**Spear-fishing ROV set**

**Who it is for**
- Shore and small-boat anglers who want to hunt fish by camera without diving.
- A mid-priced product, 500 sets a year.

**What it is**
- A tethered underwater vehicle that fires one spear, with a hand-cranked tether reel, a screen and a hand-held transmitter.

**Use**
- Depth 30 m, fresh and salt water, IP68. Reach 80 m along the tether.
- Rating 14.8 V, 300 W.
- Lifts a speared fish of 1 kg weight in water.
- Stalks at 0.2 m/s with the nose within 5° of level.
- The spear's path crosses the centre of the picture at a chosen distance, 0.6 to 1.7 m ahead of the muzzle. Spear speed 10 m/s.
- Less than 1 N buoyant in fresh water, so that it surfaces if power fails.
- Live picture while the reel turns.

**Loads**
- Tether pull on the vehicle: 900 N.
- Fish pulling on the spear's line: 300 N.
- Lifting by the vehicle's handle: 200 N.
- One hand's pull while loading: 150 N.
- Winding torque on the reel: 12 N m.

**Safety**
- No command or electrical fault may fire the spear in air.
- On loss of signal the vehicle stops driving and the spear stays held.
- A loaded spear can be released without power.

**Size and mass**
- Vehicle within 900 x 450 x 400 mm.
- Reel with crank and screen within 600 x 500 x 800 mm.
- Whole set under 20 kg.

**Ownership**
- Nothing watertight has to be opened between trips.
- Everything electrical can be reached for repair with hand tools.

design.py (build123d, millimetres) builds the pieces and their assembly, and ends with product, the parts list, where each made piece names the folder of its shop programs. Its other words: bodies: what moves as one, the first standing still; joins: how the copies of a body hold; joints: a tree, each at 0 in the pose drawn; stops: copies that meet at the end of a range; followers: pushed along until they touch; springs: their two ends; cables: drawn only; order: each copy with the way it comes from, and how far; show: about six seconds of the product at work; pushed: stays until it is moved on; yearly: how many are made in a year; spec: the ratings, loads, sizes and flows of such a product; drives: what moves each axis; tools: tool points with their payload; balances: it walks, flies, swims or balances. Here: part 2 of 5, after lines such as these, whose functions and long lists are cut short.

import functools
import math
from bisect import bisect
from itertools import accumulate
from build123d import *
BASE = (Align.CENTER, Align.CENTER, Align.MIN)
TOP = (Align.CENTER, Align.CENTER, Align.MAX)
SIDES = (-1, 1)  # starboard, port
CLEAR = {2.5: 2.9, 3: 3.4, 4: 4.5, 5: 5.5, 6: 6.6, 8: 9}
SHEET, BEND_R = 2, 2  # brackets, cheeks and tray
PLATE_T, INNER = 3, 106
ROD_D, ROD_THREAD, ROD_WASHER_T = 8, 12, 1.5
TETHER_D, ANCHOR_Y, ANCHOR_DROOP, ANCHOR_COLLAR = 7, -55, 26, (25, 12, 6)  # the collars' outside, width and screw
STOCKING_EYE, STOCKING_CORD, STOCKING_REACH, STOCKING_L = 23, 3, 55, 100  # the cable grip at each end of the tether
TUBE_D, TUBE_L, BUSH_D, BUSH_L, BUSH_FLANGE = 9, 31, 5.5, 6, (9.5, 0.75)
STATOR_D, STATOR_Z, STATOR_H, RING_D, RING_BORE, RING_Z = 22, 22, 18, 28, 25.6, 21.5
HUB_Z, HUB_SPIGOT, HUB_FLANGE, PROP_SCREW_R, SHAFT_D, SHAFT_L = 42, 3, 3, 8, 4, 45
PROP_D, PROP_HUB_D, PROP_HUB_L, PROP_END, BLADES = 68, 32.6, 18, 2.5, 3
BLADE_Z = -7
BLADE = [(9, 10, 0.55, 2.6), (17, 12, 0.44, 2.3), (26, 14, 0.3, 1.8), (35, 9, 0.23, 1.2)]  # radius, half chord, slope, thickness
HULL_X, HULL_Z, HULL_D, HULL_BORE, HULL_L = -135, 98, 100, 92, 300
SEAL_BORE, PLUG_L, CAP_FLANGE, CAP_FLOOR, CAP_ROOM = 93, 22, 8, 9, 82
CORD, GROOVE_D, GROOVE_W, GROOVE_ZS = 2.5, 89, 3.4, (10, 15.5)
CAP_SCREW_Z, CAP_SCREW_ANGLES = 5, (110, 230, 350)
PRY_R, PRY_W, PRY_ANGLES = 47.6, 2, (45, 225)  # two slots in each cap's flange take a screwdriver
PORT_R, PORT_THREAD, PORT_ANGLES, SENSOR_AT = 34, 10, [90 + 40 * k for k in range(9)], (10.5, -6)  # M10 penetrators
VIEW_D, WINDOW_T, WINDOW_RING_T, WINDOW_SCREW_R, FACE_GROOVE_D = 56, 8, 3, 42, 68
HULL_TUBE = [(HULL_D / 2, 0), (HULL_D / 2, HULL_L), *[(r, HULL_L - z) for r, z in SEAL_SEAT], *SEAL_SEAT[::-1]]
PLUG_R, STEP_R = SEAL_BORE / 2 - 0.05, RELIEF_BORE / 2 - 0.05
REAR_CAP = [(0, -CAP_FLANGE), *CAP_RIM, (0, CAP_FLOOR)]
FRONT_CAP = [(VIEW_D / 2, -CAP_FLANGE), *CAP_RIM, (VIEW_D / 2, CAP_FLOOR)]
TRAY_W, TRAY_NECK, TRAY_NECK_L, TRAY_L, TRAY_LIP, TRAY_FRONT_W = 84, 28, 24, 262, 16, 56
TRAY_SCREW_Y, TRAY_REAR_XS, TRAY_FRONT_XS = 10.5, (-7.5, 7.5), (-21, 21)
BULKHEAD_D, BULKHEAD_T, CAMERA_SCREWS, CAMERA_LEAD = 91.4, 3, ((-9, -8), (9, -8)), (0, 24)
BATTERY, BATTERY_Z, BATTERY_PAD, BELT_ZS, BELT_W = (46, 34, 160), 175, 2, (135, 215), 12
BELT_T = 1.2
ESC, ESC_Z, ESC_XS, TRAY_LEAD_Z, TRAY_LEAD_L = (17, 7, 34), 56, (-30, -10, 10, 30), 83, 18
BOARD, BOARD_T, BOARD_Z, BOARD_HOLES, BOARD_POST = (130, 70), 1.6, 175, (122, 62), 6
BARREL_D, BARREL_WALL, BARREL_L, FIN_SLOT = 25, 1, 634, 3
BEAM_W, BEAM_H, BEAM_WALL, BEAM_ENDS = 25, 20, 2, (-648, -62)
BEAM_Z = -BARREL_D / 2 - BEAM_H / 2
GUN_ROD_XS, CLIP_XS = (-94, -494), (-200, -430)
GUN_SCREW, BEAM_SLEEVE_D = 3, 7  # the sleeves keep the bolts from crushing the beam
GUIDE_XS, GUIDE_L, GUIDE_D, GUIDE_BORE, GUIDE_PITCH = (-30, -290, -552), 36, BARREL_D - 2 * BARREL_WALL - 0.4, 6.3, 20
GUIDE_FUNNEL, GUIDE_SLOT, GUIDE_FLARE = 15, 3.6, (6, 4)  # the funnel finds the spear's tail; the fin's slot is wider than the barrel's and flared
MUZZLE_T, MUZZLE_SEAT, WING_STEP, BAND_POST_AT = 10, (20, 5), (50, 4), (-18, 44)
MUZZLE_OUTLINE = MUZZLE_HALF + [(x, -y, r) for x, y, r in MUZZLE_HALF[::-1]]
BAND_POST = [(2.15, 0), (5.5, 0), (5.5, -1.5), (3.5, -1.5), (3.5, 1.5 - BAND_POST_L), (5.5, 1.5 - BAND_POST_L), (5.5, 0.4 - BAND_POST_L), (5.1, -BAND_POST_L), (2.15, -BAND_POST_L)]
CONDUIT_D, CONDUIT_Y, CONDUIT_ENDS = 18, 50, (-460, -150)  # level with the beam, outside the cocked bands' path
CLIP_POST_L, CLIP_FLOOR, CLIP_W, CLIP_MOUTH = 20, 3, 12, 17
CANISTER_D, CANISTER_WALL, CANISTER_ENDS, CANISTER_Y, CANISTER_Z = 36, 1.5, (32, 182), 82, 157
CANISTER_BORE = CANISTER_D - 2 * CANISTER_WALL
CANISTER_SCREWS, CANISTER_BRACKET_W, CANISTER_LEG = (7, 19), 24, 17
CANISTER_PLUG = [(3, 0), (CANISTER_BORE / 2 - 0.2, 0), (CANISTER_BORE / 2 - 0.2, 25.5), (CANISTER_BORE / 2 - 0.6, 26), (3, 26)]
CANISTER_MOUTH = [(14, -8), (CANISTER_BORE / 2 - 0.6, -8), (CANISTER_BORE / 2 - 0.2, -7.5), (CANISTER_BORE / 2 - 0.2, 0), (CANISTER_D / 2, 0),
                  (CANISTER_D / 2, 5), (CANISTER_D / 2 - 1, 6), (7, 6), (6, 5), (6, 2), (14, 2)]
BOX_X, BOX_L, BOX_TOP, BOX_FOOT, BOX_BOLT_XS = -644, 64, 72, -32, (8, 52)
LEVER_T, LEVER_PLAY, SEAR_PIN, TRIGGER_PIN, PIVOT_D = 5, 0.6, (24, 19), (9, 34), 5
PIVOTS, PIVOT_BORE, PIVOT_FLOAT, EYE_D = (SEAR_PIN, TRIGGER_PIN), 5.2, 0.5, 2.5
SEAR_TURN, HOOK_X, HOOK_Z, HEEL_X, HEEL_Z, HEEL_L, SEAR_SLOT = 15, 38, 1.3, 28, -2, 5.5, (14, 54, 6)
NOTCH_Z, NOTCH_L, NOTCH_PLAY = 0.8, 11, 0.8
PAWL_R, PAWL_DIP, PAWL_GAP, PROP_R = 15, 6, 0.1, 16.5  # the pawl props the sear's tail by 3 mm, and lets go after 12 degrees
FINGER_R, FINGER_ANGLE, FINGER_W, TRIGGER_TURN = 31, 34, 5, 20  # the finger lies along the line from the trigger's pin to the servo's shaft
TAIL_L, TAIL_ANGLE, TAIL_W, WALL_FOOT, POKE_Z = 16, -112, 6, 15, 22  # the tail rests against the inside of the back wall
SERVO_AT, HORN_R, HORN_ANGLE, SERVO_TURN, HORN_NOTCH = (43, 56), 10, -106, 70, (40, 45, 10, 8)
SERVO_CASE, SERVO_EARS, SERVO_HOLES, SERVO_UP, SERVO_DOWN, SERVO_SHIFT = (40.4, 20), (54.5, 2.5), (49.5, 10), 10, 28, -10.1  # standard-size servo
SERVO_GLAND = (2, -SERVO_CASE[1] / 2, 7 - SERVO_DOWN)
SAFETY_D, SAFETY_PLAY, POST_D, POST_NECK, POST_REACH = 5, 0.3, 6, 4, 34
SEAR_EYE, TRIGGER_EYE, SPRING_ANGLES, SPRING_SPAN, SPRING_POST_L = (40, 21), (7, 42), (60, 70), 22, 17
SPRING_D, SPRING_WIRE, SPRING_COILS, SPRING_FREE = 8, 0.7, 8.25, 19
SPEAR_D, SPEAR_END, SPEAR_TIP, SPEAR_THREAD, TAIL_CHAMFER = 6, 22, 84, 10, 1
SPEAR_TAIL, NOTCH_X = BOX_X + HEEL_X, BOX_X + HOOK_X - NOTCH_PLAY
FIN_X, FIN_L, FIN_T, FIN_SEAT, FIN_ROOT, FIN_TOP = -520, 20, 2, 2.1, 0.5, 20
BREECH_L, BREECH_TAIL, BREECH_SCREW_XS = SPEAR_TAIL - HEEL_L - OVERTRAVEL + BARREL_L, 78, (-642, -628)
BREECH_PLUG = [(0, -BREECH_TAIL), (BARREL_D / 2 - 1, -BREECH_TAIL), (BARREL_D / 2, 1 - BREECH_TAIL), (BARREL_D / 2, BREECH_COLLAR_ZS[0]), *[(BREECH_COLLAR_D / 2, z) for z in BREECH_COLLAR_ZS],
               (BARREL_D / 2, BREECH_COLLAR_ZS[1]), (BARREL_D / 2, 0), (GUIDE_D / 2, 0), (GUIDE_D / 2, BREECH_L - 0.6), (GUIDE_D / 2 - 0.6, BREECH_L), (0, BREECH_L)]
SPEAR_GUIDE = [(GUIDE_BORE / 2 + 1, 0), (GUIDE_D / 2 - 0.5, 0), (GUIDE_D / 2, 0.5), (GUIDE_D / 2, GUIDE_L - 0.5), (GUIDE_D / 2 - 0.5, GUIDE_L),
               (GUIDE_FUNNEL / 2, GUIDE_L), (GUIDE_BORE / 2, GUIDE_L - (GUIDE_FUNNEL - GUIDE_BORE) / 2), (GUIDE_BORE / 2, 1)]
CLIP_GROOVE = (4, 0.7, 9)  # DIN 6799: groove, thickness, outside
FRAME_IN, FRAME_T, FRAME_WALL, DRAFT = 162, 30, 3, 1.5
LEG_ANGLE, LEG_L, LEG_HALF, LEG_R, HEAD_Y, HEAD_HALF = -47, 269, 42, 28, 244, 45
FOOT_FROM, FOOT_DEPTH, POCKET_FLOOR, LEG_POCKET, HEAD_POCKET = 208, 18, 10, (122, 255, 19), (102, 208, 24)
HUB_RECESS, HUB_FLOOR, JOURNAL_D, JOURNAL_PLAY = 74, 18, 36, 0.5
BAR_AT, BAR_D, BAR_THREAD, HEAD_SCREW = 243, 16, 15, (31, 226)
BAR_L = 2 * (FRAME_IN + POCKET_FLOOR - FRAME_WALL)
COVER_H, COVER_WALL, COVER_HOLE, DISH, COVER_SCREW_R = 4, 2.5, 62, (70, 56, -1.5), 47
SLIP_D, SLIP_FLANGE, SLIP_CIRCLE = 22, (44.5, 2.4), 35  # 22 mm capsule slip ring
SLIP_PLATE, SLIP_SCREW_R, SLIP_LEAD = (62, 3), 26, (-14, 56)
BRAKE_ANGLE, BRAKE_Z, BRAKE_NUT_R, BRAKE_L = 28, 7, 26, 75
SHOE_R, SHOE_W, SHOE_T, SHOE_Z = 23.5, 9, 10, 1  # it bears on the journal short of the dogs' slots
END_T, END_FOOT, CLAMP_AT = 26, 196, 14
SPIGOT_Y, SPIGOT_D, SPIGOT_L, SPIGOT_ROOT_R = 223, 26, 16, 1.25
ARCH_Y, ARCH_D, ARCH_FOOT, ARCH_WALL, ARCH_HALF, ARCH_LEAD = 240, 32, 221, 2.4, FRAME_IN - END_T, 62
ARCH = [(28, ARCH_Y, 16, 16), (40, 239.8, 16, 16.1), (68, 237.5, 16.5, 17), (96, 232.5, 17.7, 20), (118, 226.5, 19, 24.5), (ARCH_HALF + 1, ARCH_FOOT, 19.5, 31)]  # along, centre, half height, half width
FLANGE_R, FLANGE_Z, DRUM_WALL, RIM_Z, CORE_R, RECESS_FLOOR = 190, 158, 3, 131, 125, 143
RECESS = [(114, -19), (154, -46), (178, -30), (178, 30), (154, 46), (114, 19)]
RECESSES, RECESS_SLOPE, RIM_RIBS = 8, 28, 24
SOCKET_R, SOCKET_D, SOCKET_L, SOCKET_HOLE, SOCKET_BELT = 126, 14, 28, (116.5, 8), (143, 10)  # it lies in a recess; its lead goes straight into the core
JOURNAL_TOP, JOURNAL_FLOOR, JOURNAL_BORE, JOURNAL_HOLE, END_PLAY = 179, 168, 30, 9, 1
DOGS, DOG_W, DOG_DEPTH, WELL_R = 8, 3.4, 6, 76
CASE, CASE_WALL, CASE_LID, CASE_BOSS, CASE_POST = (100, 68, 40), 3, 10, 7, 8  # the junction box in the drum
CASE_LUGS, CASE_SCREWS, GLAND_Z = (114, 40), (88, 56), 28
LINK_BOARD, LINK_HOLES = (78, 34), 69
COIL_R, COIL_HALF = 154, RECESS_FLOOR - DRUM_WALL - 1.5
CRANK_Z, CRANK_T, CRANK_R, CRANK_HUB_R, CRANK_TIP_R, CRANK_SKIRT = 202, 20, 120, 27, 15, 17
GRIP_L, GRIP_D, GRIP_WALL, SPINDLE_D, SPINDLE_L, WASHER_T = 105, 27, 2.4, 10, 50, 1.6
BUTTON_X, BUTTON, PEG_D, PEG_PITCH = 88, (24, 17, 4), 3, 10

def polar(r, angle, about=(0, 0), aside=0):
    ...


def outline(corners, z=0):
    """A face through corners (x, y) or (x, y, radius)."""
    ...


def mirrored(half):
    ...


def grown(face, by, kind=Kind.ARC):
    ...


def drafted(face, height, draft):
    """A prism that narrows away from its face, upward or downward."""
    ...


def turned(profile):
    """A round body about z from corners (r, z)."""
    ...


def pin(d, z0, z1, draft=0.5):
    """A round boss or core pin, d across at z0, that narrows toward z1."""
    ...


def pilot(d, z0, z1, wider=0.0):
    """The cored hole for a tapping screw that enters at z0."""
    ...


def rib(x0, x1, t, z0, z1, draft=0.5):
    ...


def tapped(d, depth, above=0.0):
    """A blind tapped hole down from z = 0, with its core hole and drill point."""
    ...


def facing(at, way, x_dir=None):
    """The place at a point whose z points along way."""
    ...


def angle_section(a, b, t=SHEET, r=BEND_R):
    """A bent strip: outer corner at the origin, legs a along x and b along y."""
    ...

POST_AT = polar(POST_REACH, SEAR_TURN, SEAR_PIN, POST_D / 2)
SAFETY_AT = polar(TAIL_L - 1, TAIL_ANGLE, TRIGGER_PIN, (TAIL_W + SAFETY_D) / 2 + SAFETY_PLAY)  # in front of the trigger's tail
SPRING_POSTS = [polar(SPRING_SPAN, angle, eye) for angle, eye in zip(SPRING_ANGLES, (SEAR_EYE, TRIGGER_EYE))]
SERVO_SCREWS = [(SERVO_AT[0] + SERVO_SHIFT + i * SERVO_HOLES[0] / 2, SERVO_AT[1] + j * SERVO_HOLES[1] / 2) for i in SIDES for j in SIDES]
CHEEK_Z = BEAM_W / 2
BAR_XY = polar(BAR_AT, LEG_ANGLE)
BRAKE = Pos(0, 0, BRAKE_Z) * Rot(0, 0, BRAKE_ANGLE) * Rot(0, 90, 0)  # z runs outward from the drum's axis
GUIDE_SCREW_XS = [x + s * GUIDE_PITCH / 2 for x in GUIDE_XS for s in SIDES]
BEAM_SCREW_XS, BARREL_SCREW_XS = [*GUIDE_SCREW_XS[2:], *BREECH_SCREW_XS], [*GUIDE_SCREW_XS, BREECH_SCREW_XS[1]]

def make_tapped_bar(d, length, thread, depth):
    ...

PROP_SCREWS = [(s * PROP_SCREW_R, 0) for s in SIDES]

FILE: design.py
def blade(hand):
    sections = []
    for x, half, slope, thick in BLADE:
        with BuildSketch(Plane.YZ.offset(x)) as foil:
            with BuildLine():
                rise, land = hand * slope * half, 0.4
                ThreePointArc((-half, BLADE_Z - rise + land), (0, BLADE_Z + thick / 2), (half, BLADE_Z + rise + land))
                Line((half, BLADE_Z + rise + land), (half, BLADE_Z + rise - land))
                ThreePointArc((half, BLADE_Z + rise - land), (0, BLADE_Z - thick / 2), (-half, BLADE_Z - rise - land))
                Line((-half, BLADE_Z - rise - land), (-half, BLADE_Z - rise + land))
            make_face()
        sections.append(foil.sketch.wire())
    return Solid.make_loft(sections)


def make_propeller(hand=1):
    with BuildPart() as propeller:
        with PolarLocations(0, BLADES):
            add(blade(hand))
        Cylinder(PROP_D / 2, 4 * PROP_HUB_L, mode=Mode.INTERSECT)
        add(turned([(0, -PROP_HUB_L), (PROP_HUB_D / 2 - 0.16, -PROP_HUB_L), (PROP_HUB_D / 2, BLADE_Z), (PROP_HUB_D / 2 - 0.14, PROP_END, 2.2), (0, PROP_END)]))
        add(pin(RING_D + 0.7, -PROP_HUB_L, 0, 0.8), mode=Mode.SUBTRACT)
        with Locations(*PROP_SCREWS):
            Hole(CLEAR[3] / 2)
    return propeller.part


def make_left_propeller():
    return make_propeller(-1)


def make_stator():  # twelve potted teeth
    with BuildPart() as stator:
        add(turned([(TUBE_D / 2 + 0.02, 0), (STATOR_D / 2 - 1.5, 0), (STATOR_D / 2, 2), (STATOR_D / 2, STATOR_H - 2), (STATOR_D / 2 - 1.5, STATOR_H), (TUBE_D / 2 + 0.02, STATOR_H)]))
        with PolarLocations(STATOR_D / 2, 12, 15):
            Box(3, 1.2, 3 * STATOR_H, mode=Mode.SUBTRACT)
    return stator.part


def make_magnet_ring():
    top, bore = HUB_Z + HUB_SPIGOT - RING_Z, STATOR_D / 2 + 0.4
    return turned([(RING_BORE / 2, 0), (RING_D / 2, 0), (RING_D / 2, top), (RING_BORE / 2, top), (RING_BORE / 2, 17), (bore, 17), (bore, 2), (RING_BORE / 2, 2)])


def make_bush():
    """Made oversize for an H7 seat, which closes its bore to 4.05."""
    (d, t), bore, r = BUSH_FLANGE, SHAFT_D / 2 + 0.04, BUSH_D / 2 + 0.015
    return turned([(bore, t - BUSH_L), (r - 0.3, t - BUSH_L), (r, t - BUSH_L + 0.5), (r, 0), (d / 2, 0), (d / 2, t), (bore, t)])


def make_collar(bore, d, width, screw):
    with BuildPart() as collar:
        add(make_ring(bore + 0.04, d, width))
        with Locations(facing((0, 0, width / 2), (1, 0, 0))):
            Cylinder(screw / 2, d, align=BASE, mode=Mode.SUBTRACT)
    return collar.part


# ======== Hull
CAP_SCREWS = [Rot(0, 0, a) * facing((HULL_D / 2, 0, CAP_SCREW_Z), (1, 0, 0)) for a in CAP_SCREW_ANGLES]
TUBE_SCREWS = [end * screw for end in (Pos(), Pos(0, 0, HULL_L) * Rot(0, 180, 0)) for screw in CAP_SCREWS]
PORTS = [*[polar(PORT_R, a) for a in PORT_ANGLES], *mirrored([SENSOR_AT])]
WINDOW_SCREWS = [polar(WINDOW_SCREW_R, 20 + 60 * k) for k in range(6)]
BOARD_SCREWS = [(i * BOARD_HOLES[0] / 2, j * BOARD_HOLES[1] / 2) for i in SIDES for j in SIDES]
BOARD_PLACE = facing((0, SHEET + BOARD_POST, BOARD_Z), (0, 1, 0), (0, 0, 1))
CAP_THREAD, TRAY_THREAD = 6, 8


def make_hull_tube():
    with BuildPart() as tube:
        add(turned(HULL_TUBE))
        with Locations(*TUBE_SCREWS):
            Cylinder(CLEAR[3] / 2, 12, mode=Mode.SUBTRACT)
    return tube.part


def make_cap(profile):
    with BuildPart() as cap:
        add(turned(profile))
        with Locations(*CAP_TAPS):
            add(tapped(3, CAP_THREAD, 1), mode=Mode.SUBTRACT)
        with Locations(*[Rot(0, 0, a) * Pos(PRY_R, 0, 0) for a in PRY_ANGLES]):
            Box(HULL_D, HULL_D, PRY_W, align=(Align.MIN, Align.CENTER, Align.MAX), mode=Mode.SUBTRACT)
    return cap.part


CAP_TAPS = [screw * Pos(0, 0, STEP_R - HULL_D / 2) for screw in CAP_SCREWS]
TRAY_TAPS = [Pos(x, TRAY_SCREW_Y, CAP_FLOOR) for x in TRAY_REAR_XS]


def make_rear_cap():
    with BuildPart() as cap:
        add(make_cap(REAR_CAP))
        with Locations(*PORTS):  # tapped: the fittings screw in from outside and need no nuts
            Hole(PORT_THREAD / 2)
        with Locations(*TRAY_TAPS):
            add(tapped(3, TRAY_THREAD), mode=Mode.SUBTRACT)
    return cap.part


def make_front_cap():
    with BuildPart() as cap:
        add(make_cap(FRONT_CAP))
        with Locations((0, 0, -CAP_FLANGE)):
            add(make_ring(FACE_GROOVE_D - GROOVE_W, FACE_GROOVE_D + GROOVE_W, 0.8 * CORD), mode=Mode.SUBTRACT)
        with Locations(*[facing((*xy, -CAP_FLANGE), (0, 0, -1)) for xy in WINDOW_SCREWS]):
            add(tapped(3, CAP_THREAD), mode=Mode.SUBTRACT)
    return cap.part


def make_window(bore=0, t=WINDOW_T):
    with BuildPart() as window:
        add(make_ring(bore, HULL_D - 2, t))
        with Locations(*WINDOW_SCREWS):
            Hole(CLEAR[3] / 2)
    return window.part


def make_window_ring():
    return make_window(FACE_GROOVE_D - 6, WINDOW_RING_T)


def make_tray():
    root = BEND_R + SHEET
    with BuildPart() as tray:
        with BuildSketch(Plane.XZ):
            half = [(TRAY_NECK / 2, root), (TRAY_NECK / 2, TRAY_NECK_L, 4), (TRAY_W / 2, TRAY_NECK_L + 12, 4), (TRAY_W / 2, TRAY_L - 12, 4), (TRAY_FRONT_W / 2, TRAY_L - 12, 3), (TRAY_FRONT_W / 2, TRAY_L - root)]
            add(outline(half + [(-c[0], *c[1:]) for c in half[::-1]]))
            with Locations(*[(s * (BATTERY[0] / 2 + 1), z) for s in SIDES for z in BELT_ZS]):
                SlotOverall(BELT_W + 4, 3, rotation=90, mode=Mode.SUBTRACT)
            with Locations(*[(y, BOARD_Z + x) for x, y in BOARD_SCREWS]):
                Circle(CLEAR[3] / 2, mode=Mode.SUBTRACT)
            for x, wide in ((ESC_XS[0], 10), (0, 36), (ESC_XS[-1], 10)):  # ways for the leads of battery and speed controllers
                with Locations((x, TRAY_LEAD_Z)):
                    RectangleRounded(wide, TRAY_LEAD_L, 3, mode=Mode.SUBTRACT)
        extrude(amount=-SHEET)
        lip = Plane.YZ * angle_section(TRAY_LIP, root + 1)
        extrude(lip, amount=TRAY_NECK / 2, both=True)
        extrude(Pos(0, 0, TRAY_L) * lip.mirror(Plane.XY), amount=TRAY_FRONT_W / 2, both=True)
        with Locations(*[(x, TRAY_SCREW_Y, z) for xs, z in ((TRAY_REAR_XS, 0), (TRAY_FRONT_XS, TRAY_L)) for x in xs]):
            Cylinder(CLEAR[3] / 2, 3 * SHEET, mode=Mode.SUBTRACT)
    return tray.part


def make_bulkhead():
    with BuildPart() as bulkhead:
        Cylinder(BULKHEAD_D / 2, BULKHEAD_T, align=BASE)
        with Locations(*CAMERA_SCREWS, *[(x, TRAY_SCREW_Y) for x in TRAY_FRONT_XS]):
            Hole(CLEAR[3] / 2)
        with Locations(CAMERA_LEAD):
            Hole(4)
    return bulkhead.part


def make_board(size, holes, d):
    with BuildPart() as board:
        with BuildSketch():
            RectangleRounded(*size, 2)
            with Locations(*holes):
                Circle(d / 2, mode=Mode.SUBTRACT)
        extrude(amount=BOARD_T)
    return board.part


def make_control_board():
    return make_board(BOARD, BOARD_SCREWS, 3.2)


LINK_SCREWS = [(s * LINK_HOLES / 2, 0) for s in SIDES]


def make_link_board():
    return make_board(LINK_BOARD, LINK_SCREWS, 3.2)


def make_block(length, width, high, r):
    with BuildPart() as block:
        Box(length, width, high)
        fillet(block.edges().filter_by(Axis.Z), r)
    return block.part


def make_battery_belt():
    high = BATTERY[1] + BATTERY_PAD + SHEET
    with BuildPart() as belt:
        with BuildSketch():
            with Locations((0, SHEET - high / 2)):
                RectangleRounded(BATTERY[0] + 2 * BELT_T, high + 2 * BELT_T, BELT_T)
                Rectangle(BATTERY[0], high, mode=Mode.SUBTRACT)
        extrude(amount=BELT_W / 2, both=True)
    return belt.part


def make_camera():
    with BuildPart() as camera:
        Box(26, 26, 14, align=BASE)
        fillet(camera.edges().filter_by(Axis.Z), 2)
        add(turned([(0, 14), (6, 14), (6, 24), (7.5, 24), (7.5, 31), (5, 31), (0, 32)]))
        with Locations(*CAMERA_SCREWS):
            Cylinder(1.5, 7, align=BASE, mode=Mode.SUBTRACT)
    return camera.part


def make_penetrator(*leads, knob=0):
    """M10 bulkhead fitting: its head on z = 0 with a groove for the O-ring, its thread down. It seals round leads (x, d, down to z)."""
    with BuildPart() as fitting:
        add(hexagon(17, 6))
        add(turned([(0, -25), (4.3, -25), (5, -24.3), (5, 0), (6.5, 6), (6.5, 14), (5.8, 15), (0, 15)]))
        add(make_ring(10.6, 15, 1.2), mode=Mode.SUBTRACT)
        for x, d, z in leads:
            with Locations((x, 0, z)):
                Cylinder(d / 2, 50, align=BASE, mode=Mode.SUBTRACT)
        if knob:
            with Locations((0, 0, 15)):
                Cylinder(8, knob, align=BASE)
    return fitting.part


def make_hull_tie():
    with BuildPart() as tie:
        add(make_ring(HULL_D, HULL_D + 3.2, 8))
        with Locations(Rot(0, 0, 115) * Pos(HULL_D / 2 + 3.7, 0, 4)):
            Box(7, 12, 12)
    return tie.part


# ======== Gun
def make_barrel():
    with BuildPart() as barrel:
        with BuildSketch(Plane.YZ):
            Circle(BARREL_D / 2)
            Circle(BARREL_D / 2 - BARREL_WALL, mode=Mode.SUBTRACT)
        extrude(amount=-BARREL_L)
        with BuildSketch():
            with Locations((BOX_X + SEAR_SLOT[0], 0)):
                RectangleRounded(SEAR_SLOT[1] - SEAR_SLOT[0], SEAR_SLOT[2], FIN_SLOT / 2, align=(Align.MIN, Align.CENTER))
            with Locations((BOX_X + SEAR_SLOT[1] - FIN_SLOT, 0)):
                Rectangle(BARREL_L, FIN_SLOT, align=(Align.MIN, Align.CENTER))
        extrude(amount=BARREL_D, mode=Mode.SUBTRACT)
        with Locations(*[(x, 0, 0) for x in BARREL_SCREW_XS]):
            Cylinder(CLEAR[GUN_SCREW] / 2, BARREL_D, align=TOP, mode=Mode.SUBTRACT)
    return barrel.part


BEAM_BOLT_XS = [*[BOX_X + x for x in BOX_BOLT_XS], *CLIP_XS]
BEAM_CROSS_HOLES = [*[(x, ROD_D + 0.2) for x in GUN_ROD_XS], *[(x, CLEAR[4]) for x in BEAM_BOLT_XS]]
KEY_HOLE, SLEEVE_HOLE = 6.5, BEAM_SLEEVE_D + 0.2  # they let a screw's head through the beam's floor and a sleeve through its side


def make_beam():
    with BuildPart() as beam:
        with BuildSketch(Plane.YZ.offset(BEAM_ENDS[0])):
            Rectangle(BEAM_W, BEAM_H)
            Rectangle(BEAM_W - 2 * BEAM_WALL, BEAM_H - 2 * BEAM_WALL, mode=Mode.SUBTRACT)
        extrude(amount=BEAM_ENDS[1] - BEAM_ENDS[0])
        with Locations(*[(x, 0, 0) for x in BEAM_SCREW_XS]):
            Cylinder(CLEAR[GUN_SCREW] / 2, BEAM_H, align=BASE, mode=Mode.SUBTRACT)
            Cylinder(KEY_HOLE / 2, BEAM_H, align=TOP, mode=Mode.SUBTRACT)
        for x, d in BEAM_CROSS_HOLES:
            with Locations((x, 0, 0)):
                Cylinder(d / 2, 2 * BEAM_W, rotation=(90, 0, 0), mode=Mode.SUBTRACT)
        with Locations(*[facing((x, 0, 0), (0, -1, 0)) for x in BEAM_BOLT_XS]):
            Cylinder(SLEEVE_HOLE / 2, BEAM_W, align=BASE, mode=Mode.SUBTRACT)
    return beam.part


GUIDE_TAPS = [facing((0, -GUIDE_D / 2, (GUIDE_L + s * GUIDE_PITCH) / 2), (0, -1, 0)) for s in SIDES]
BREECH_TAPS, BREECH_THREAD = [facing((0, -d / 2, x + BARREL_L), (0, -1, 0)) for x, d in zip(BREECH_SCREW_XS, (BARREL_D, GUIDE_D))], 10


GUIDE_FLANK = [(GUIDE_FLARE[0] / 2, 0), (GUIDE_SLOT / 2, GUIDE_FLARE[1]), (GUIDE_SLOT / 2, GUIDE_L - GUIDE_FLARE[1]), (GUIDE_FLARE[0] / 2, GUIDE_L)]


def make_spear_guide():
    with BuildPart() as guide:
        add(turned(SPEAR_GUIDE))
        extrude(Plane.XZ * outline(mirrored(GUIDE_FLANK)), amount=-GUIDE_D, mode=Mode.SUBTRACT)
        with Locations(*GUIDE_TAPS):
            Cylinder(GUN_SCREW / 2, GUIDE_D, mode=Mode.SUBTRACT)
    return guide.part


def make_breech_plug():
    with BuildPart() as plug:
        add(turned(BREECH_PLUG))
        with Locations(*BREECH_TAPS):
            add(tapped(GUN_SCREW, BREECH_THREAD, 1), mode=Mode.SUBTRACT)
    return plug.part


BAND_POSTS = [(BAND_POST_AT[0], s * BAND_POST_AT[1]) for s in SIDES]


def make_muzzle_block():
    with BuildPart() as block:
        extrude(outline(MUZZLE_OUTLINE), amount=MUZZLE_T)
        with Locations((0, 0, MUZZLE_T)):  # the barrel lies in this groove
            Box(-3 * BEAM_ENDS[1], *MUZZLE_SEAT, align=TOP, mode=Mode.SUBTRACT)
        with Locations(*[(0, s * (WING_STEP[0] + 5), MUZZLE_T) for s in SIDES]):  # each wing ends in a lip
            Box(-3 * BEAM_ENDS[1], 10, WING_STEP[1], align=TOP, mode=Mode.SUBTRACT)
        with Locations(*[(x, 0) for x in GUIDE_SCREW_XS[:2]]):
            Hole(CLEAR[GUN_SCREW] / 2)
        with Locations(*BAND_POSTS):
            Hole(2)
    return block.part


def make_band_post():
    return turned(BAND_POST)


def make_spear():
    with BuildPart() as spear:
        with BuildSketch(Plane.YZ.offset(SPEAR_TAIL)):
            Circle(SPEAR_D / 2)
        extrude(amount=SPEAR_END - SPEAR_TAIL)
        chamfer(spear.faces().sort_by(Axis.X)[0].edges(), TAIL_CHAMFER)
        with Locations((NOTCH_X, 0, NOTCH_Z)):
            Box(NOTCH_L, SPEAR_D, SPEAR_D, align=(Align.MIN, Align.CENTER, Align.MIN), mode=Mode.SUBTRACT)
        with BuildSketch(Plane.XY.offset(FIN_ROOT)):
            with Locations((FIN_X, 0)):
                SlotCenterToCenter(FIN_L, FIN_SEAT)
        extrude(amount=SPEAR_D, mode=Mode.SUBTRACT)
        with Locations(facing((SPEAR_END, 0, 0), (1, 0, 0))):
            add(tapped(4, SPEAR_THREAD), mode=Mode.SUBTRACT)
    return spear.part


FIN_EYE = (3, 15)


def make_fin():
    """The wishbone hooks behind it; the line is tied to its eye."""
    half = FIN_L / 2
    with BuildPart() as fin:
        with BuildSketch():
            add(outline([(-half, FIN_ROOT), (half, FIN_ROOT), (half, FIN_TOP - 4, 3), (half - 6, FIN_TOP, 3), (-half, FIN_TOP, 1), (-half, FIN_TOP - 2.5), (3 - half, FIN_TOP - 4.5, 1.2), (-half, FIN_TOP - 7)]))
            with Locations(FIN_EYE):
                Circle(EYE_D / 2, mode=Mode.SUBTRACT)
        extrude(amount=FIN_T)
    return fin.part


def make_spear_head():
    tip = SPEAR_TIP - SPEAR_END
    with BuildPart() as head:
        add(turned([(0, -8), (1.6, -8), (2, -7.5), (2, 0), (SPEAR_D / 2, 0), (SPEAR_D / 2, 24), (2, 30), (2, 38), (4, 38), (4, 41), (2.5, 42), (0.2, tip), (0, tip)]))
        for s in SIDES:  # two spreading barbs
            extrude(Plane.XZ * outline([(s * 2, 26), (s * 9, 21), (s * 15, 17), (s * 17, 19), (s * 17, 13), (s * 9, 18), (s * 2, 20)]), amount=0.75, both=True)
    return head.part


def make_cheek(near=True):
    """The near cheek's roof, back and front shut the levers in; back and front lie against the servo cheek's edges."""
    with BuildPart() as cheek:
        with BuildSketch():
            inset, top = BEND_R if near else 0.3, BOX_TOP - near * (BEND_R + SHEET)
            x0, x1, foot, r = inset, BOX_L - inset, WALL_FOOT - SHEET, 0 if near else 2
            add(outline([(-2 * SHEET, BOX_FOOT, 3), (x1, BOX_FOOT, 3), (x1, top, r), (x0, top, r), (x0, foot), (-2 * SHEET, foot, 2)]))
            for d, places in ((PIVOT_D, PIVOTS), (SAFETY_D + 0.2, [SAFETY_AT]), (CLEAR[3], [POST_AT, *(SPRING_POSTS if near else [])]),
                              (CLEAR[4], [*[(x, BEAM_Z) for x in BOX_BOLT_XS], *([] if near else SERVO_SCREWS)])):
                with Locations(*places):
                    Circle(d / 2, mode=Mode.SUBTRACT)
            if not near:
                with Locations((SERVO_AT[0] + SERVO_SHIFT, SERVO_AT[1])):
                    RectangleRounded(SERVO_CASE[0] + 0.5, SERVO_CASE[1] + 0.5, 1, mode=Mode.SUBTRACT)
                with Locations(HORN_NOTCH[:2]):  # lets the horn through
                    RectangleRounded(*HORN_NOTCH[2:], 2, mode=Mode.SUBTRACT)
        extrude(amount=SHEET)
        if near:
            root, high = BEND_R + SHEET + 1, top - 1 - WALL_FOOT
            extrude(facing((x0 + 1, BOX_TOP, SHEET), (1, 0, 0), (0, 0, -1)) * Rot(180, 0, 0) * angle_section(BEAM_W + SHEET - 0.3, root), amount=x1 - x0 - 2, dir=(1, 0, 0))
            for s, x in zip(SIDES, (-SHEET, BOX_L + SHEET)):
                extrude(facing((x, WALL_FOOT, SHEET), (0, s, 0), (0, 0, -1)) * angle_section(BEAM_W + 2 * SHEET, root), amount=high, dir=(0, 1, 0))
            with Locations(facing((0, POKE_Z, -CHEEK_Z), (1, 0, 0))):  # without power, a 3 mm key pushed in here frees the spear
                Cylinder(CLEAR[3] / 2, 3 * SHEET, mode=Mode.SUBTRACT)
    return cheek.part


def make_servo_cheek():
    return make_cheek(False)


def make_sear():
    """Its spring holds it open. The spear's tail pushes its heel back, which lowers the hook into the notch and lets the pawl drop behind its tail."""
    (x, z), (eye_x, eye_z), tail, arm, throat = SEAR_PIN, SEAR_EYE, TRIGGER_PIN[0] + PAWL_R + PAWL_GAP, BARREL_D / 2 + 1.5, SPEAR_D / 2 + 2
    with BuildPart() as sear:
        with BuildSketch():
            add(outline([(x - 6, arm - 1, 3), (HEEL_X - HEEL_L, arm - 1, 1), (HEEL_X - HEEL_L, HEEL_Z, 0.5), (HEEL_X, HEEL_Z, 0.5), (HEEL_X, throat, 1.5), (HOOK_X, throat, 1),
                         (HOOK_X, HOOK_Z), (HOOK_X + 3, HOOK_Z), (HOOK_X + 10, arm, 2), (BOX_L - 3, arm, 1), (BOX_L - 3, z, 1), (eye_x + 4, z, 1), (eye_x + 4, eye_z + 4, 3.5),
                         (tail, eye_z + 4), (x - 6, eye_z + 4, 4)]))
            with BuildSketch(mode=Mode.PRIVATE) as prop:
                with Locations(SEAR_PIN):
                    Circle(PROP_R)
                add(outline([(tail, z), (tail + 14, z), (tail + 5, z + PROP_R + 1), (tail, z + PROP_R + 1)]), mode=Mode.INTERSECT)
            add(prop.sketch)
            for d, place in ((PIVOT_BORE, SEAR_PIN), (EYE_D, SEAR_EYE)):
                with Locations(place):
                    Circle(d / 2, mode=Mode.SUBTRACT)
        extrude(amount=LEVER_T)
    return sear.part


def make_trigger():
    """A sprung pawl with a round face about its pin, so that the sear's load does not turn it. The servo's horn lifts its finger from the side; the safety pin blocks its tail."""
    eye = (TRIGGER_EYE[0] - TRIGGER_PIN[0], TRIGGER_EYE[1] - TRIGGER_PIN[1])
    with BuildPart() as trigger:
        with BuildSketch():
            with BuildLine():
                low, high = polar(PAWL_R, -PAWL_DIP), polar(PAWL_R, FINGER_ANGLE)
                RadiusArc(low, high, -PAWL_R)
                Polyline(high, eye, (0, 0), low)
            make_face()
            Circle(5.5)
            for end, wide in ((polar(FINGER_R, FINGER_ANGLE), FINGER_W), (eye, 7), (polar(TAIL_L, TAIL_ANGLE), TAIL_W)):
                SlotCenterPoint((end[0] / 2, end[1] / 2), end, wide)
            for d, place in ((PIVOT_BORE, (0, 0)), (EYE_D, eye)):
                with Locations(place):
                    Circle(d / 2, mode=Mode.SUBTRACT)
        extrude(amount=LEVER_T)
    return trigger.part


def pivot_pin_profile():
    (groove, clip, _), r, grip = CLIP_GROOVE, PIVOT_D / 2 - 0.02, BEAM_W + 2 * SHEET + PIVOT_FLOAT
    return [(0, 1.5), (r + 1.2, 1.5), (r + 1.5, 1.2), (r + 1.5, 0), (r, 0), (r, -grip), (groove / 2, -grip), (groove / 2, -grip - clip - 0.05),
            (r, -grip - clip - 0.05), (r, -grip - 2.2), (r - 0.8, -grip - 3), (0, -grip - 3)]


def make_pivot_pin():
    return turned(pivot_pin_profile())


SPACER = (PIVOT_D + 0.3, 8, (BEAM_W - LEVER_T - LEVER_PLAY) / 2)  # bore, outside, length
HOOK_BORE = SPRING_D - 2 * SPRING_WIRE
HOOK_SAG = (HOOK_BORE - math.sqrt(HOOK_BORE ** 2 - LEVER_T ** 2)) / 2  # the round hook bears on the two edges of its lever's eye
SPRING_L = SPRING_SPAN - EYE_D / 2 + HOOK_SAG + POST_NECK / 2 + SPRING_WIRE  # from the middle of one hook's wire to the other's, as fitted


def make_lever_spacer():
    return make_ring(*SPACER)


def make_lever_spring():
    r = (SPRING_D - SPRING_WIRE) / 2
    with BuildPart() as spring:
        with Locations((0, 0, 1.5 * r)):
            add(make_ring(HOOK_BORE, SPRING_D, SPRING_L - 3 * r))
        for z, turn in ((r, (90, 0, 0)), (SPRING_L - r, (0, 90, 0))):
            with Locations((0, 0, z)):
                Torus(r, SPRING_WIRE / 2, rotation=turn)
        Box(2 * SPRING_D, 2 * SPRING_D, SPRING_L, align=BASE, mode=Mode.INTERSECT)
    return spring.part


def make_spring_post():
    r = POST_D / 2
    return turned([(1.5, 0), (r, 0), (r, CHEEK_Z - 1), (POST_NECK / 2, CHEEK_Z - 1), (POST_NECK / 2, CHEEK_Z + 1), (r, CHEEK_Z + 1), (r, SPRING_POST_L), (0, SPRING_POST_L), (0, 8), (1.5, 8)])


def make_servo_case():
    with BuildPart() as case:
        with Locations((SERVO_SHIFT, 0, -SERVO_DOWN)):
            Box(*SERVO_CASE, SERVO_UP + SERVO_DOWN, align=BASE)
        fillet(case.edges().filter_by(Axis.Z), 1)
        with BuildSketch():
            with Locations((SERVO_SHIFT, 0)):
                RectangleRounded(SERVO_EARS[0], SERVO_CASE[1], 1.6)
                with GridLocations(*SERVO_HOLES, 2, 2):
                    Circle(2.2, mode=Mode.SUBTRACT)
        extrude(amount=SERVO_EARS[1])
        with Locations((0, 0, SERVO_UP)):
            Cylinder(6.5, 1.6, align=BASE)
        with Locations((0, 0, SERVO_UP - 0.4)):
            Cylinder(3, 2, align=BASE, mode=Mode.SUBTRACT)
        with Locations(facing(SERVO_GLAND, (0, -1, 0))):
            add(hexagon(8, 6))
        with Locations((SERVO_SHIFT, 0, -SERVO_DOWN)):  # the diaphragm that keeps its oil at the sea's pressure
            Cylinder(7, 1.5, align=TOP)
    return case.part


def make_servo_horn():
    """The servo's splined output with its aluminium arm."""
    top = CHEEK_Z + SHEET + SERVO_EARS[1] + LEVER_T / 2
    with BuildPart() as horn:
        with Locations((0, 0, SERVO_UP - 0.4)):
            Cylinder(2.95, 4, align=BASE)
        with Locations((0, 0, SERVO_UP + 2.1)):
            Cylinder(5, top - SERVO_UP - 2.1, align=BASE)
        with BuildSketch(Plane.XY.offset(top)):
            with Locations((HORN_R / 2, 0)):
                SlotCenterToCenter(HORN_R, 7)
        extrude(amount=-LEVER_T)
    return horn.part


def make_safety_pin():
    r = SAFETY_D / 2
    with BuildPart() as safety:
        add(turned([(0, 36), (r - 0.75, 36), (r, 35.25), (r, 0), (4, 0), (4, -2), (r, -2), (r, -10), (0, -10)]))
        with Locations((0, 0, -17.5)):
            Torus(10.25, 0.75, rotation=(90, 0, 0))
    return safety.part


def corrugated(d, bore, length, pitch):
    ribs = round(length / pitch)
    crest = [(r, (k + f) * length / ribs) for k in range(ribs) for r, f in ((d / 2, 0), (d / 2, 0.55), (d / 2 - 1.3, 0.62), (d / 2 - 1.3, 0.93))]
    return turned([(bore / 2, 0), *crest, (d / 2, length), (bore / 2, length)])


CLIP_FOOT = BEAM_W / 2 + CLIP_POST_L


def make_conduit_clip():
    """The conduit snaps in over the screw's head; z runs from its foot to its mouth."""
    centre = CONDUIT_Y - CLIP_FOOT
    with BuildPart() as clip:
        with BuildSketch(Plane.YZ):
            Rectangle(CLIP_W, centre, align=(Align.CENTER, Align.MIN))
            with Locations((0, centre)):
                Circle(CONDUIT_D / 2 + 1.5)
                Circle(CONDUIT_D / 2, mode=Mode.SUBTRACT)
                Rectangle(CLIP_MOUTH, CONDUIT_D, align=(Align.CENTER, Align.MIN), mode=Mode.SUBTRACT)
        extrude(amount=CLIP_W / 2, both=True)
        Hole(CLEAR[4] / 2)
        with Locations((0, 0, CLIP_FLOOR)):
            Cylinder(4.2, centre, align=BASE, mode=Mode.SUBTRACT)
    return clip.part


CANISTER_L = CANISTER_ENDS[1] - CANISTER_ENDS[0]
CANISTER_HOLES = [facing((0, CANISTER_D / 2, z), (0, 1, 0)) for z in CANISTER_SCREWS]
CANISTER_TAPS, CANISTER_THREAD = [hole * Pos(0, 0, -CANISTER_WALL - 0.2) for hole in CANISTER_HOLES], 8


def make_canister():
    with BuildPart() as tube:
        add(make_ring(CANISTER_BORE, CANISTER_D, CANISTER_L))
        with Locations(*CANISTER_HOLES):
            Cylinder(CLEAR[3] / 2, 6, mode=Mode.SUBTRACT)
    return tube.part


def make_canister_plug():
    with BuildPart() as plug:
        add(turned(CANISTER_PLUG))
        with Locations(*CANISTER_TAPS):
            add(tapped(3, CANISTER_THREAD, 1), mode=Mode.SUBTRACT)
    return plug.part


def make_canister_mouth():
    return turned(CANISTER_MOUTH)

def make_canister_bracket():
    pitch = CANISTER_SCREWS[1] - CANISTER_SCREWS[0]
    with BuildPart() as bracket:
        extrude(angle_section(INNER - CANISTER_Y + 10, CANISTER_LEG), amount=CANISTER_BRACKET_W / 2, both=True)
        with Locations(*[place for s in SIDES for place in (facing((INNER - CANISTER_Y, 0, s * pitch / 2), (0, 1, 0)), facing((0, CANISTER_LEG - 5, s * pitch / 2), (1, 0, 0)))]):
            Cylinder(CLEAR[3] / 2, 3 * SHEET, mode=Mode.SUBTRACT)
    return bracket.part


# ======== Reel
def leg(reach, aside, r=0):
    return (*polar(reach, LEG_ANGLE, aside=aside), r)


HEAD_CORNER, SHOULDER = (HEAD_HALF, HEAD_Y, 14), (60, 90, 30)
FRAME_OUTLINE = mirrored([(0, -72, 60), leg(LEG_L, -LEG_HALF, LEG_R), leg(LEG_L, LEG_HALF, LEG_R), leg(92, 51, 14), (108, 2, 22), SHOULDER, HEAD_CORNER])
FRAME_POCKETS = [mirrored([(HEAD_POCKET[2] + 3, HEAD_POCKET[0], 7), (HEAD_POCKET[2] - 2, HEAD_POCKET[1], 12)]),
                 *[[(s * x, y, r) for x, y, r in (leg(LEG_POCKET[0], -LEG_POCKET[2], 7), leg(LEG_POCKET[1], -LEG_POCKET[2], 8), leg(LEG_POCKET[1], LEG_POCKET[2], 8), leg(LEG_POCKET[0], LEG_POCKET[2], 7))] for s in SIDES]]
BARS = [(s * BAR_XY[0], BAR_XY[1]) for s in SIDES]
HEAD_SCREWS = [(s * HEAD_SCREW[0], HEAD_SCREW[1]) for s in SIDES]
COVER_SCREWS = [polar(COVER_SCREW_R, a) for a in (90, 210, 330)]
SLIP_SCREWS, SLIP_HOLES = [polar(SLIP_SCREW_R, 120 * k) for k in range(3)], [polar(SLIP_CIRCLE / 2, 60 + 120 * k) for k in range(3)]
BRAKE_NUT = (10, 5.2)  # ISO 4032 M6: across flats, thick


def cup(face, height, edge, wall=0.0, draft=DRAFT, z=0.0):
    """A drafted body with its top edge rounded; with wall, the room inside it."""
    with BuildPart() as body:
        add(drafted(Pos(0, 0, z) * (grown(face, -wall) if wall else face), height - wall, draft))
        fillet(body.faces().sort_by(Axis.Z)[-1].edges(), max(edge - wall, 0.5))
    return body.part


@functools.cache
def frame_body(wall=0.0):
    with BuildPart() as body:
        add(cup(outline(FRAME_OUTLINE), FRAME_T, 6, wall))
        for corners in FRAME_POCKETS:
            add(drafted(grown(outline(corners, FRAME_T), wall) if wall else outline(corners, FRAME_T), POCKET_FLOOR - FRAME_T - wall, 4), mode=Mode.SUBTRACT)
        add(turned([(0, FRAME_T), (HUB_RECESS + wall, FRAME_T), (HUB_RECESS - 6 + wall, HUB_FLOOR - wall), (0, HUB_FLOOR - wall)]), mode=Mode.SUBTRACT)
        with Locations(*HEAD_SCREWS):  # wells for the handle's screws
            add(pin(9.6 + 2 * wall, FRAME_T, FRAME_WALL - wall, 1), mode=Mode.SUBTRACT)
    return body.part


def frame_foot():
    """The wall runs on inward round each foot."""
    rim = outline(FRAME_OUTLINE)
    band = (rim - grown(rim, -FRAME_WALL)) & outline([leg(FOOT_FROM, -60), leg(300, -60), leg(300, 60), leg(FOOT_FROM, 60)])
    return drafted(band.face(), -FOOT_DEPTH, 1)


def make_reel_frame(drilled=True):
    under, bore, (flats, thick) = HUB_FLOOR - FRAME_WALL, JOURNAL_D + JOURNAL_PLAY, BRAKE_NUT
    with BuildPart() as frame:
        with PolarLocations(0, 6):
            add(rib(bore / 2 + 1, HUB_RECESS - 7, 2, under + 1, 3))
        add(pin(bore + 2 * FRAME_WALL + 0.6, under + 1, 0, 1))
        with Locations(*SLIP_SCREWS):
            add(pin(7, under + 1, 6))
        with Locations(Rot(0, 0, BRAKE_ANGLE)):  # pockets for the brake's shoe and nut
            add(rib(bore / 2 + 1, BRAKE_NUT_R + thick + 2.8, flats + 5.4, under + 1, 0.5))
            add(rib(BRAKE_NUT_R - 0.2, BRAKE_NUT_R + thick + 0.15, flats + 0.4, 0, under), mode=Mode.SUBTRACT)
            add(rib(bore / 2 - 2, SHOE_R + 0.4, SHOE_W + 0.6, 0, under), mode=Mode.SUBTRACT)
        with Locations(*BARS):  # sockets for the crossbars
            add(pin(BAR_D + 6.4, POCKET_FLOOR - 1, -FOOT_DEPTH))
            add(pin(BAR_D + 0.6, -FOOT_DEPTH, POCKET_FLOOR - FRAME_WALL), mode=Mode.SUBTRACT)
        add(frame_body() - frame_body(FRAME_WALL))
        add([frame_foot(), frame_foot().mirror(Plane.YZ)])
        add(pin(bore + 0.3, 0, HUB_FLOOR), mode=Mode.SUBTRACT)
        for d, places in ((CLEAR[5], BARS), (CLEAR[4], HEAD_SCREWS), (3.2, COVER_SCREWS), (10, [SLIP_LEAD])):
            with Locations(*places):
                Hole(d / 2)
        with Locations(*SLIP_SCREWS):
            add([pilot(2.9, HUB_FLOOR, under), pilot(2.9, 6, under, 0.1)], mode=Mode.SUBTRACT)
        if drilled:
            with Locations(BRAKE):
                Cylinder(CLEAR[6] / 2, 120, align=BASE, mode=Mode.SUBTRACT)
    return frame.part


def cover_outline():
    with BuildSketch() as hexagon_:
        with BuildLine():
            top, wide, low = (53, 91), (103, 1), (58, -79)
            Line((-top[0], top[1]), top)
            for s in SIDES:
                ThreePointArc((s * top[0], top[1]), (s * 83, 49), (s * wide[0], wide[1]))
                Line((s * wide[0], wide[1]), (s * low[0], low[1]))
            ThreePointArc((-low[0], low[1]), (0, -90), low)
        make_face()
        fillet(hexagon_.vertices(), 8)
    face = hexagon_.sketch.face()
    return face if face.normal_at().Z > 0 else -face


def make_hub_cover():
    (rim, floor, deep), seat = DISH, HUB_FLOOR - FRAME_T
    with BuildPart() as cover:
        add(cup(cover_outline(), COVER_H, 1.5))
        add(drafted(grown(cover_outline(), -COVER_WALL), COVER_H - COVER_WALL, 5), mode=Mode.SUBTRACT)
        add(turned([(0, COVER_H - 1), (rim + 1 + 1.5 * (rim - floor) / (COVER_H - deep), COVER_H - 1), (floor + 1, deep - COVER_WALL), (0, deep - COVER_WALL)]))
        add(turned([(0, COVER_H), (rim, COVER_H), (floor, deep), (0, deep)]), mode=Mode.SUBTRACT)
        with Locations(*COVER_SCREWS):
            add(pin(6.4, deep - 1, seat))
            add(pilot(2.9, seat, deep - 1.8), mode=Mode.SUBTRACT)
        Hole(COVER_HOLE / 2)
    return cover.part


def end_outline():
    x = HEAD_HALF + (SHOULDER[0] - HEAD_HALF) * (HEAD_Y - END_FOOT) / (HEAD_Y - SHOULDER[1])
    return outline(mirrored([(x, END_FOOT, 8), HEAD_CORNER]))


def make_handle_end():
    with BuildPart() as end:
        add(cup(end_outline(), END_T, 3.5))
        add(cup(end_outline(), END_T, 3.5, COVER_WALL), mode=Mode.SUBTRACT)
        with Locations((0, SPIGOT_Y)):
            add(pin(SPIGOT_D, END_T, END_T + SPIGOT_L, 0.7))
            add(pin(SPIGOT_D - 4.6, END_T - COVER_WALL, END_T + SPIGOT_L, 0.7), mode=Mode.SUBTRACT)
        for z, r in ((END_T, SPIGOT_ROOT_R), (END_T - COVER_WALL, SPIGOT_ROOT_R + COVER_WALL)):  # the spigot's root and its bore's mouth
            fillet(end.edges().filter_by(GeomType.CIRCLE).filter_by(lambda edge: (edge.arc_center - Vector(0, SPIGOT_Y, z)).length < 0.01), r)
        with Locations(*HEAD_SCREWS):
            add(pin(8.6, END_T - 1, 0))
            add(pilot(4.2, 0, END_T - COVER_WALL), mode=Mode.SUBTRACT)
    return end.part


def arch_body(wall=0.0):
    """The reel's handle along x: round in the middle, where the monitor clamps on, and flared at the ends."""
    wing = Solid.make_loft([Wire([Plane.YZ.offset(x) * Pos(y, 0) * Edge.make_ellipse(high - wall, wide - wall)]) for x, y, high, wide in ARCH])
    with BuildPart() as body:
        with Locations((0, ARCH_Y, 0)):
            Cylinder(ARCH_D / 2 - wall, 2 * ARCH[0][0], rotation=(0, 90, 0))
        add([wing, wing.mirror(Plane.YZ)])
    return body.part


def arch_span():
    return drafted(outline([(-ARCH_HALF, 0), (ARCH_HALF, 0), (ARCH_HALF, 300), (-ARCH_HALF, 300)]), 40, 0.5)


def arch_notches():  # for the monitor's lead, and to drain
    return [facing((s * ARCH_LEAD, ARCH_Y - ARCH_D / 2 - 7, 0), (0, 1, 0)) * make_ring(0, 8, 14) for s in SIDES]


def make_handle_shell():
    with BuildPart() as shell:
        for x in (ARCH_HALF - 2.5, ARCH_HALF - SPIGOT_L + 3):  # ribs that embrace the spigots
            with Locations(*[Pos(s * x, 0, 0) * Rot(0, 0, 90) for s in SIDES]):
                add(rib(END_FOOT, ARCH_Y + ARCH_D, 1.6, 40, -1))
        add(arch_body(ARCH_WALL / 2), mode=Mode.INTERSECT)
        with Locations(*[facing((s * ARCH_HALF, SPIGOT_Y, 0), (-s, 0, 0)) for s in SIDES]):
            add(pin(SPIGOT_D + 0.1, 0, SPIGOT_L, 0.7), mode=Mode.SUBTRACT)
        add(arch_body() - arch_body(ARCH_WALL))
        add(arch_span(), mode=Mode.INTERSECT)
        add(arch_notches(), mode=Mode.SUBTRACT)
    return shell.part


def make_crossbar():
    return make_tapped_bar(BAR_D, BAR_L, 5, BAR_THREAD)


WELLS = [polar(WELL_R, 45 + 90 * k) for k in range(4)]
CASE_POSTS, LID_SCREWS = ([(i * x / 2, j * y / 2) for i in SIDES for j in SIDES] for x, y in (CASE_LUGS, CASE_SCREWS))
WELL_D = 21.8
CORE_T = 4.4  # at the flange; draft thins it toward the joint
NUT_TRAP = (10.2, 4)  # takes an M6 nut on the crank's side and the screw's head on the other


def flange_profile(wall=0.0):
    return [(0, RIM_Z), (FLANGE_R - wall, RIM_Z), (FLANGE_R - 0.4 - wall, FLANGE_Z - 6 - wall, 9 - wall), (FLANGE_R - 45, FLANGE_Z - wall, 100), (0, FLANGE_Z - wall)]


def drum_hollows(wall=0.0):
    """What is sunk into the flange's outer face: recesses and screw wells."""
    top = outline(RECESS, FLANGE_Z + 1)
    recess = drafted(grown(top, 1.1 * wall, Kind.INTERSECTION) if wall else top, RECESS_FLOOR - FLANGE_Z - 1 - wall, RECESS_SLOPE)
    return [*[Rot(0, 0, 360 * k / RECESSES) * recess for k in range(RECESSES)], *[Pos(*xy) * pin(17, FLANGE_Z + 1, DRUM_WALL + NUT_TRAP[1]) for xy in WELLS]]


def make_drum_half():
    under = FLANGE_Z - DRUM_WALL
    with BuildPart() as drum:
        add(drum_hollows(DRUM_WALL)[:RECESSES])
        with PolarLocations(0, RIM_RIBS, 180 / RIM_RIBS):
            add(rib(FLANGE_R - 11, FLANGE_R, 1.8, FLANGE_Z, RIM_Z + 2))
        add(turned(flange_profile(1)), mode=Mode.INTERSECT)
        add(turned(flange_profile()) - turned(flange_profile(DRUM_WALL)))
        add(pin(2 * CORE_R, under + 1, 0) - pin(2 * (CORE_R - CORE_T) + 2 * (under + 1) * math.tan(math.radians(0.5)), 0, under + 1))
        with PolarLocations(0, len(WELLS), 45):  # webs from the wells to the core
            add(rib(WELL_R + 8, CORE_R - 1, 4, under + 1, 0))
        with Locations(*WELLS):  # the eye of the tether's grip lies round a well, shut in between the halves
            add(pin(STOCKING_EYE + 4 * STOCKING_CORD, 0, STOCKING_CORD / 2 + 0.5, 10), mode=Mode.SUBTRACT)
            add(pin(WELL_D, under + 1, 0))
        add(drum_hollows(), mode=Mode.SUBTRACT)
        with Locations(*WELLS):
            add(drafted(hexagon(NUT_TRAP[0] + 0.1, 1, DRUM_WALL + NUT_TRAP[1]).faces().sort_by(Axis.Z)[-1], -NUT_TRAP[1] - 1, 0.5), mode=Mode.SUBTRACT)
        add(pin(JOURNAL_D + 5, FLANGE_Z - 1, FRAME_IN - END_PLAY, 1))  # thrust collar
        add(pin(JOURNAL_D + 0.3, FLANGE_Z, JOURNAL_TOP))
        add(pin(JOURNAL_D - 4, under, JOURNAL_FLOOR - DRUM_WALL, 1), mode=Mode.SUBTRACT)
        add(pin(JOURNAL_BORE, JOURNAL_TOP, JOURNAL_FLOOR), mode=Mode.SUBTRACT)
        with PolarLocations(0, DOGS):  # slots for the crank's dogs
            add(rib(10, JOURNAL_D / 2 + 1, DOG_W, JOURNAL_TOP, JOURNAL_TOP - DOG_DEPTH), mode=Mode.SUBTRACT)
        with Locations(*CASE_POSTS):
            add(pin(6.4, under + 1, under - CASE_POST))
            add(pilot(2.9, under - CASE_POST, under + 0.5), mode=Mode.SUBTRACT)
        for d, places in ((JOURNAL_HOLE, [(0, 0)]), (CLEAR[6], WELLS)):
            with Locations(*places):
                Hole(d / 2)
        with Locations((SOCKET_HOLE[0], 0)):  # way for the socket's lead
            add(pin(SOCKET_HOLE[1], FLANGE_Z + 1, RECESS_FLOOR - DRUM_WALL), mode=Mode.SUBTRACT)
        with Locations(*[(SOCKET_BELT[0], s * (SOCKET_D + BELT_T) / 2) for s in SIDES]):  # slots for its strap
            add(rib(-SOCKET_BELT[1] / 2 - 1, SOCKET_BELT[1] / 2 + 1, 3, RECESS_FLOOR + 1, RECESS_FLOOR - DRUM_WALL - 1), mode=Mode.SUBTRACT)
        with Locations(Rot(0, 0, 90)):  # the tether comes into the core through this notch
            add(rib(CORE_R - 10, CORE_R + 5, 26, 0, 9, 10), mode=Mode.SUBTRACT)
    return drum.part


def make_tether_coil():
    turns = round(2 * COIL_HALF / TETHER_D)
    step, bore = 2 * COIL_HALF / turns, CORE_R
    lies = [COIL_R - TETHER_D / 2 - (0, 1, 1.5, 0.5, 1, 0, 0.5)[k % 7] for k in range(turns + 1)]
    with BuildPart() as coil:
        with BuildSketch(Plane.XZ):
            with BuildLine():
                for k in range(turns):
                    z = k * step - COIL_HALF
                    ThreePointArc((lies[k], z), ((lies[k] + lies[k + 1]) / 2 + 0.36 * step, z + step / 2), (lies[k + 1], z + step))
                Polyline((lies[-1], COIL_HALF), (bore, COIL_HALF), (bore - COIL_HALF * math.tan(math.radians(0.5)), 0), (bore, -COIL_HALF), (lies[0], -COIL_HALF))
            make_face()
        revolve(axis=Axis.Z)
    return coil.part


def crank_outline():
    with BuildSketch() as arm:
        Circle(CRANK_HUB_R)
        with Locations((CRANK_R, 0)):
            Circle(CRANK_TIP_R)
        lean = math.degrees(math.acos((CRANK_HUB_R - CRANK_TIP_R) / CRANK_R))
        add(outline([polar(CRANK_HUB_R, -lean), polar(CRANK_TIP_R, -lean, (CRANK_R, 0)), polar(CRANK_TIP_R, lean, (CRANK_R, 0)), polar(CRANK_HUB_R, lean)]))
    return arm.sketch.face()


PEGS = [(s * PEG_PITCH / 2, 0) for s in SIDES]
CRANK_TRUSS = [(24, 0), (46, 23), (88, -19), (116, 16)]


def make_crank():
    under, floor, tip = CRANK_T - FRAME_WALL, JOURNAL_FLOOR - CRANK_Z, JOURNAL_TOP - DOG_DEPTH + 0.5 - CRANK_Z
    with BuildPart() as crank:
        for (x0, y0), (x1, y1) in zip(CRANK_TRUSS, CRANK_TRUSS[1:]):  # slanted ribs stiffen the arm against the grip's twist
            with Locations(Pos(x0, y0) * Rot(0, 0, math.degrees(math.atan2(y1 - y0, x1 - x0)))):
                add(rib(0, math.hypot(x1 - x0, y1 - y0), 1.9, under + 1, 2))
        add(cup(crank_outline(), CRANK_T, 5, 1), mode=Mode.INTERSECT)
        add(cup(crank_outline(), CRANK_T, 5) - cup(crank_outline(), CRANK_T, 5, FRAME_WALL))
        add(pin(2 * CRANK_HUB_R - 3.2, under + 0.3, -CRANK_SKIRT, 0.6) - pin(2 * CRANK_HUB_R - 7.8, -CRANK_SKIRT, under + 0.3, 0.6))  # skirt
        add(pin(JOURNAL_BORE + 0.4, under + 1, floor) - pin(JOURNAL_BORE - 4.4, floor, under + 1))  # the tube that sits in the journal
        with PolarLocations(0, DOGS):
            add(rib(JOURNAL_BORE / 2 - 1.5, JOURNAL_D / 2, DOG_W + 0.3, under + 1, tip))
        add(pin(12.1, under + 1, floor, 0.55))
        add(pilot(5.5, floor, under, 0.15), mode=Mode.SUBTRACT)
        with Locations((CRANK_R, 0)):
            Hole(4.1)
        with Locations(*[(BUTTON_X + x, y) for x, y in PEGS]):
            Hole(PEG_D / 2)
    return crank.part


def grip_bore(z):
    return GRIP_D - 2 * GRIP_WALL + 2 * z * math.tan(math.radians(1))
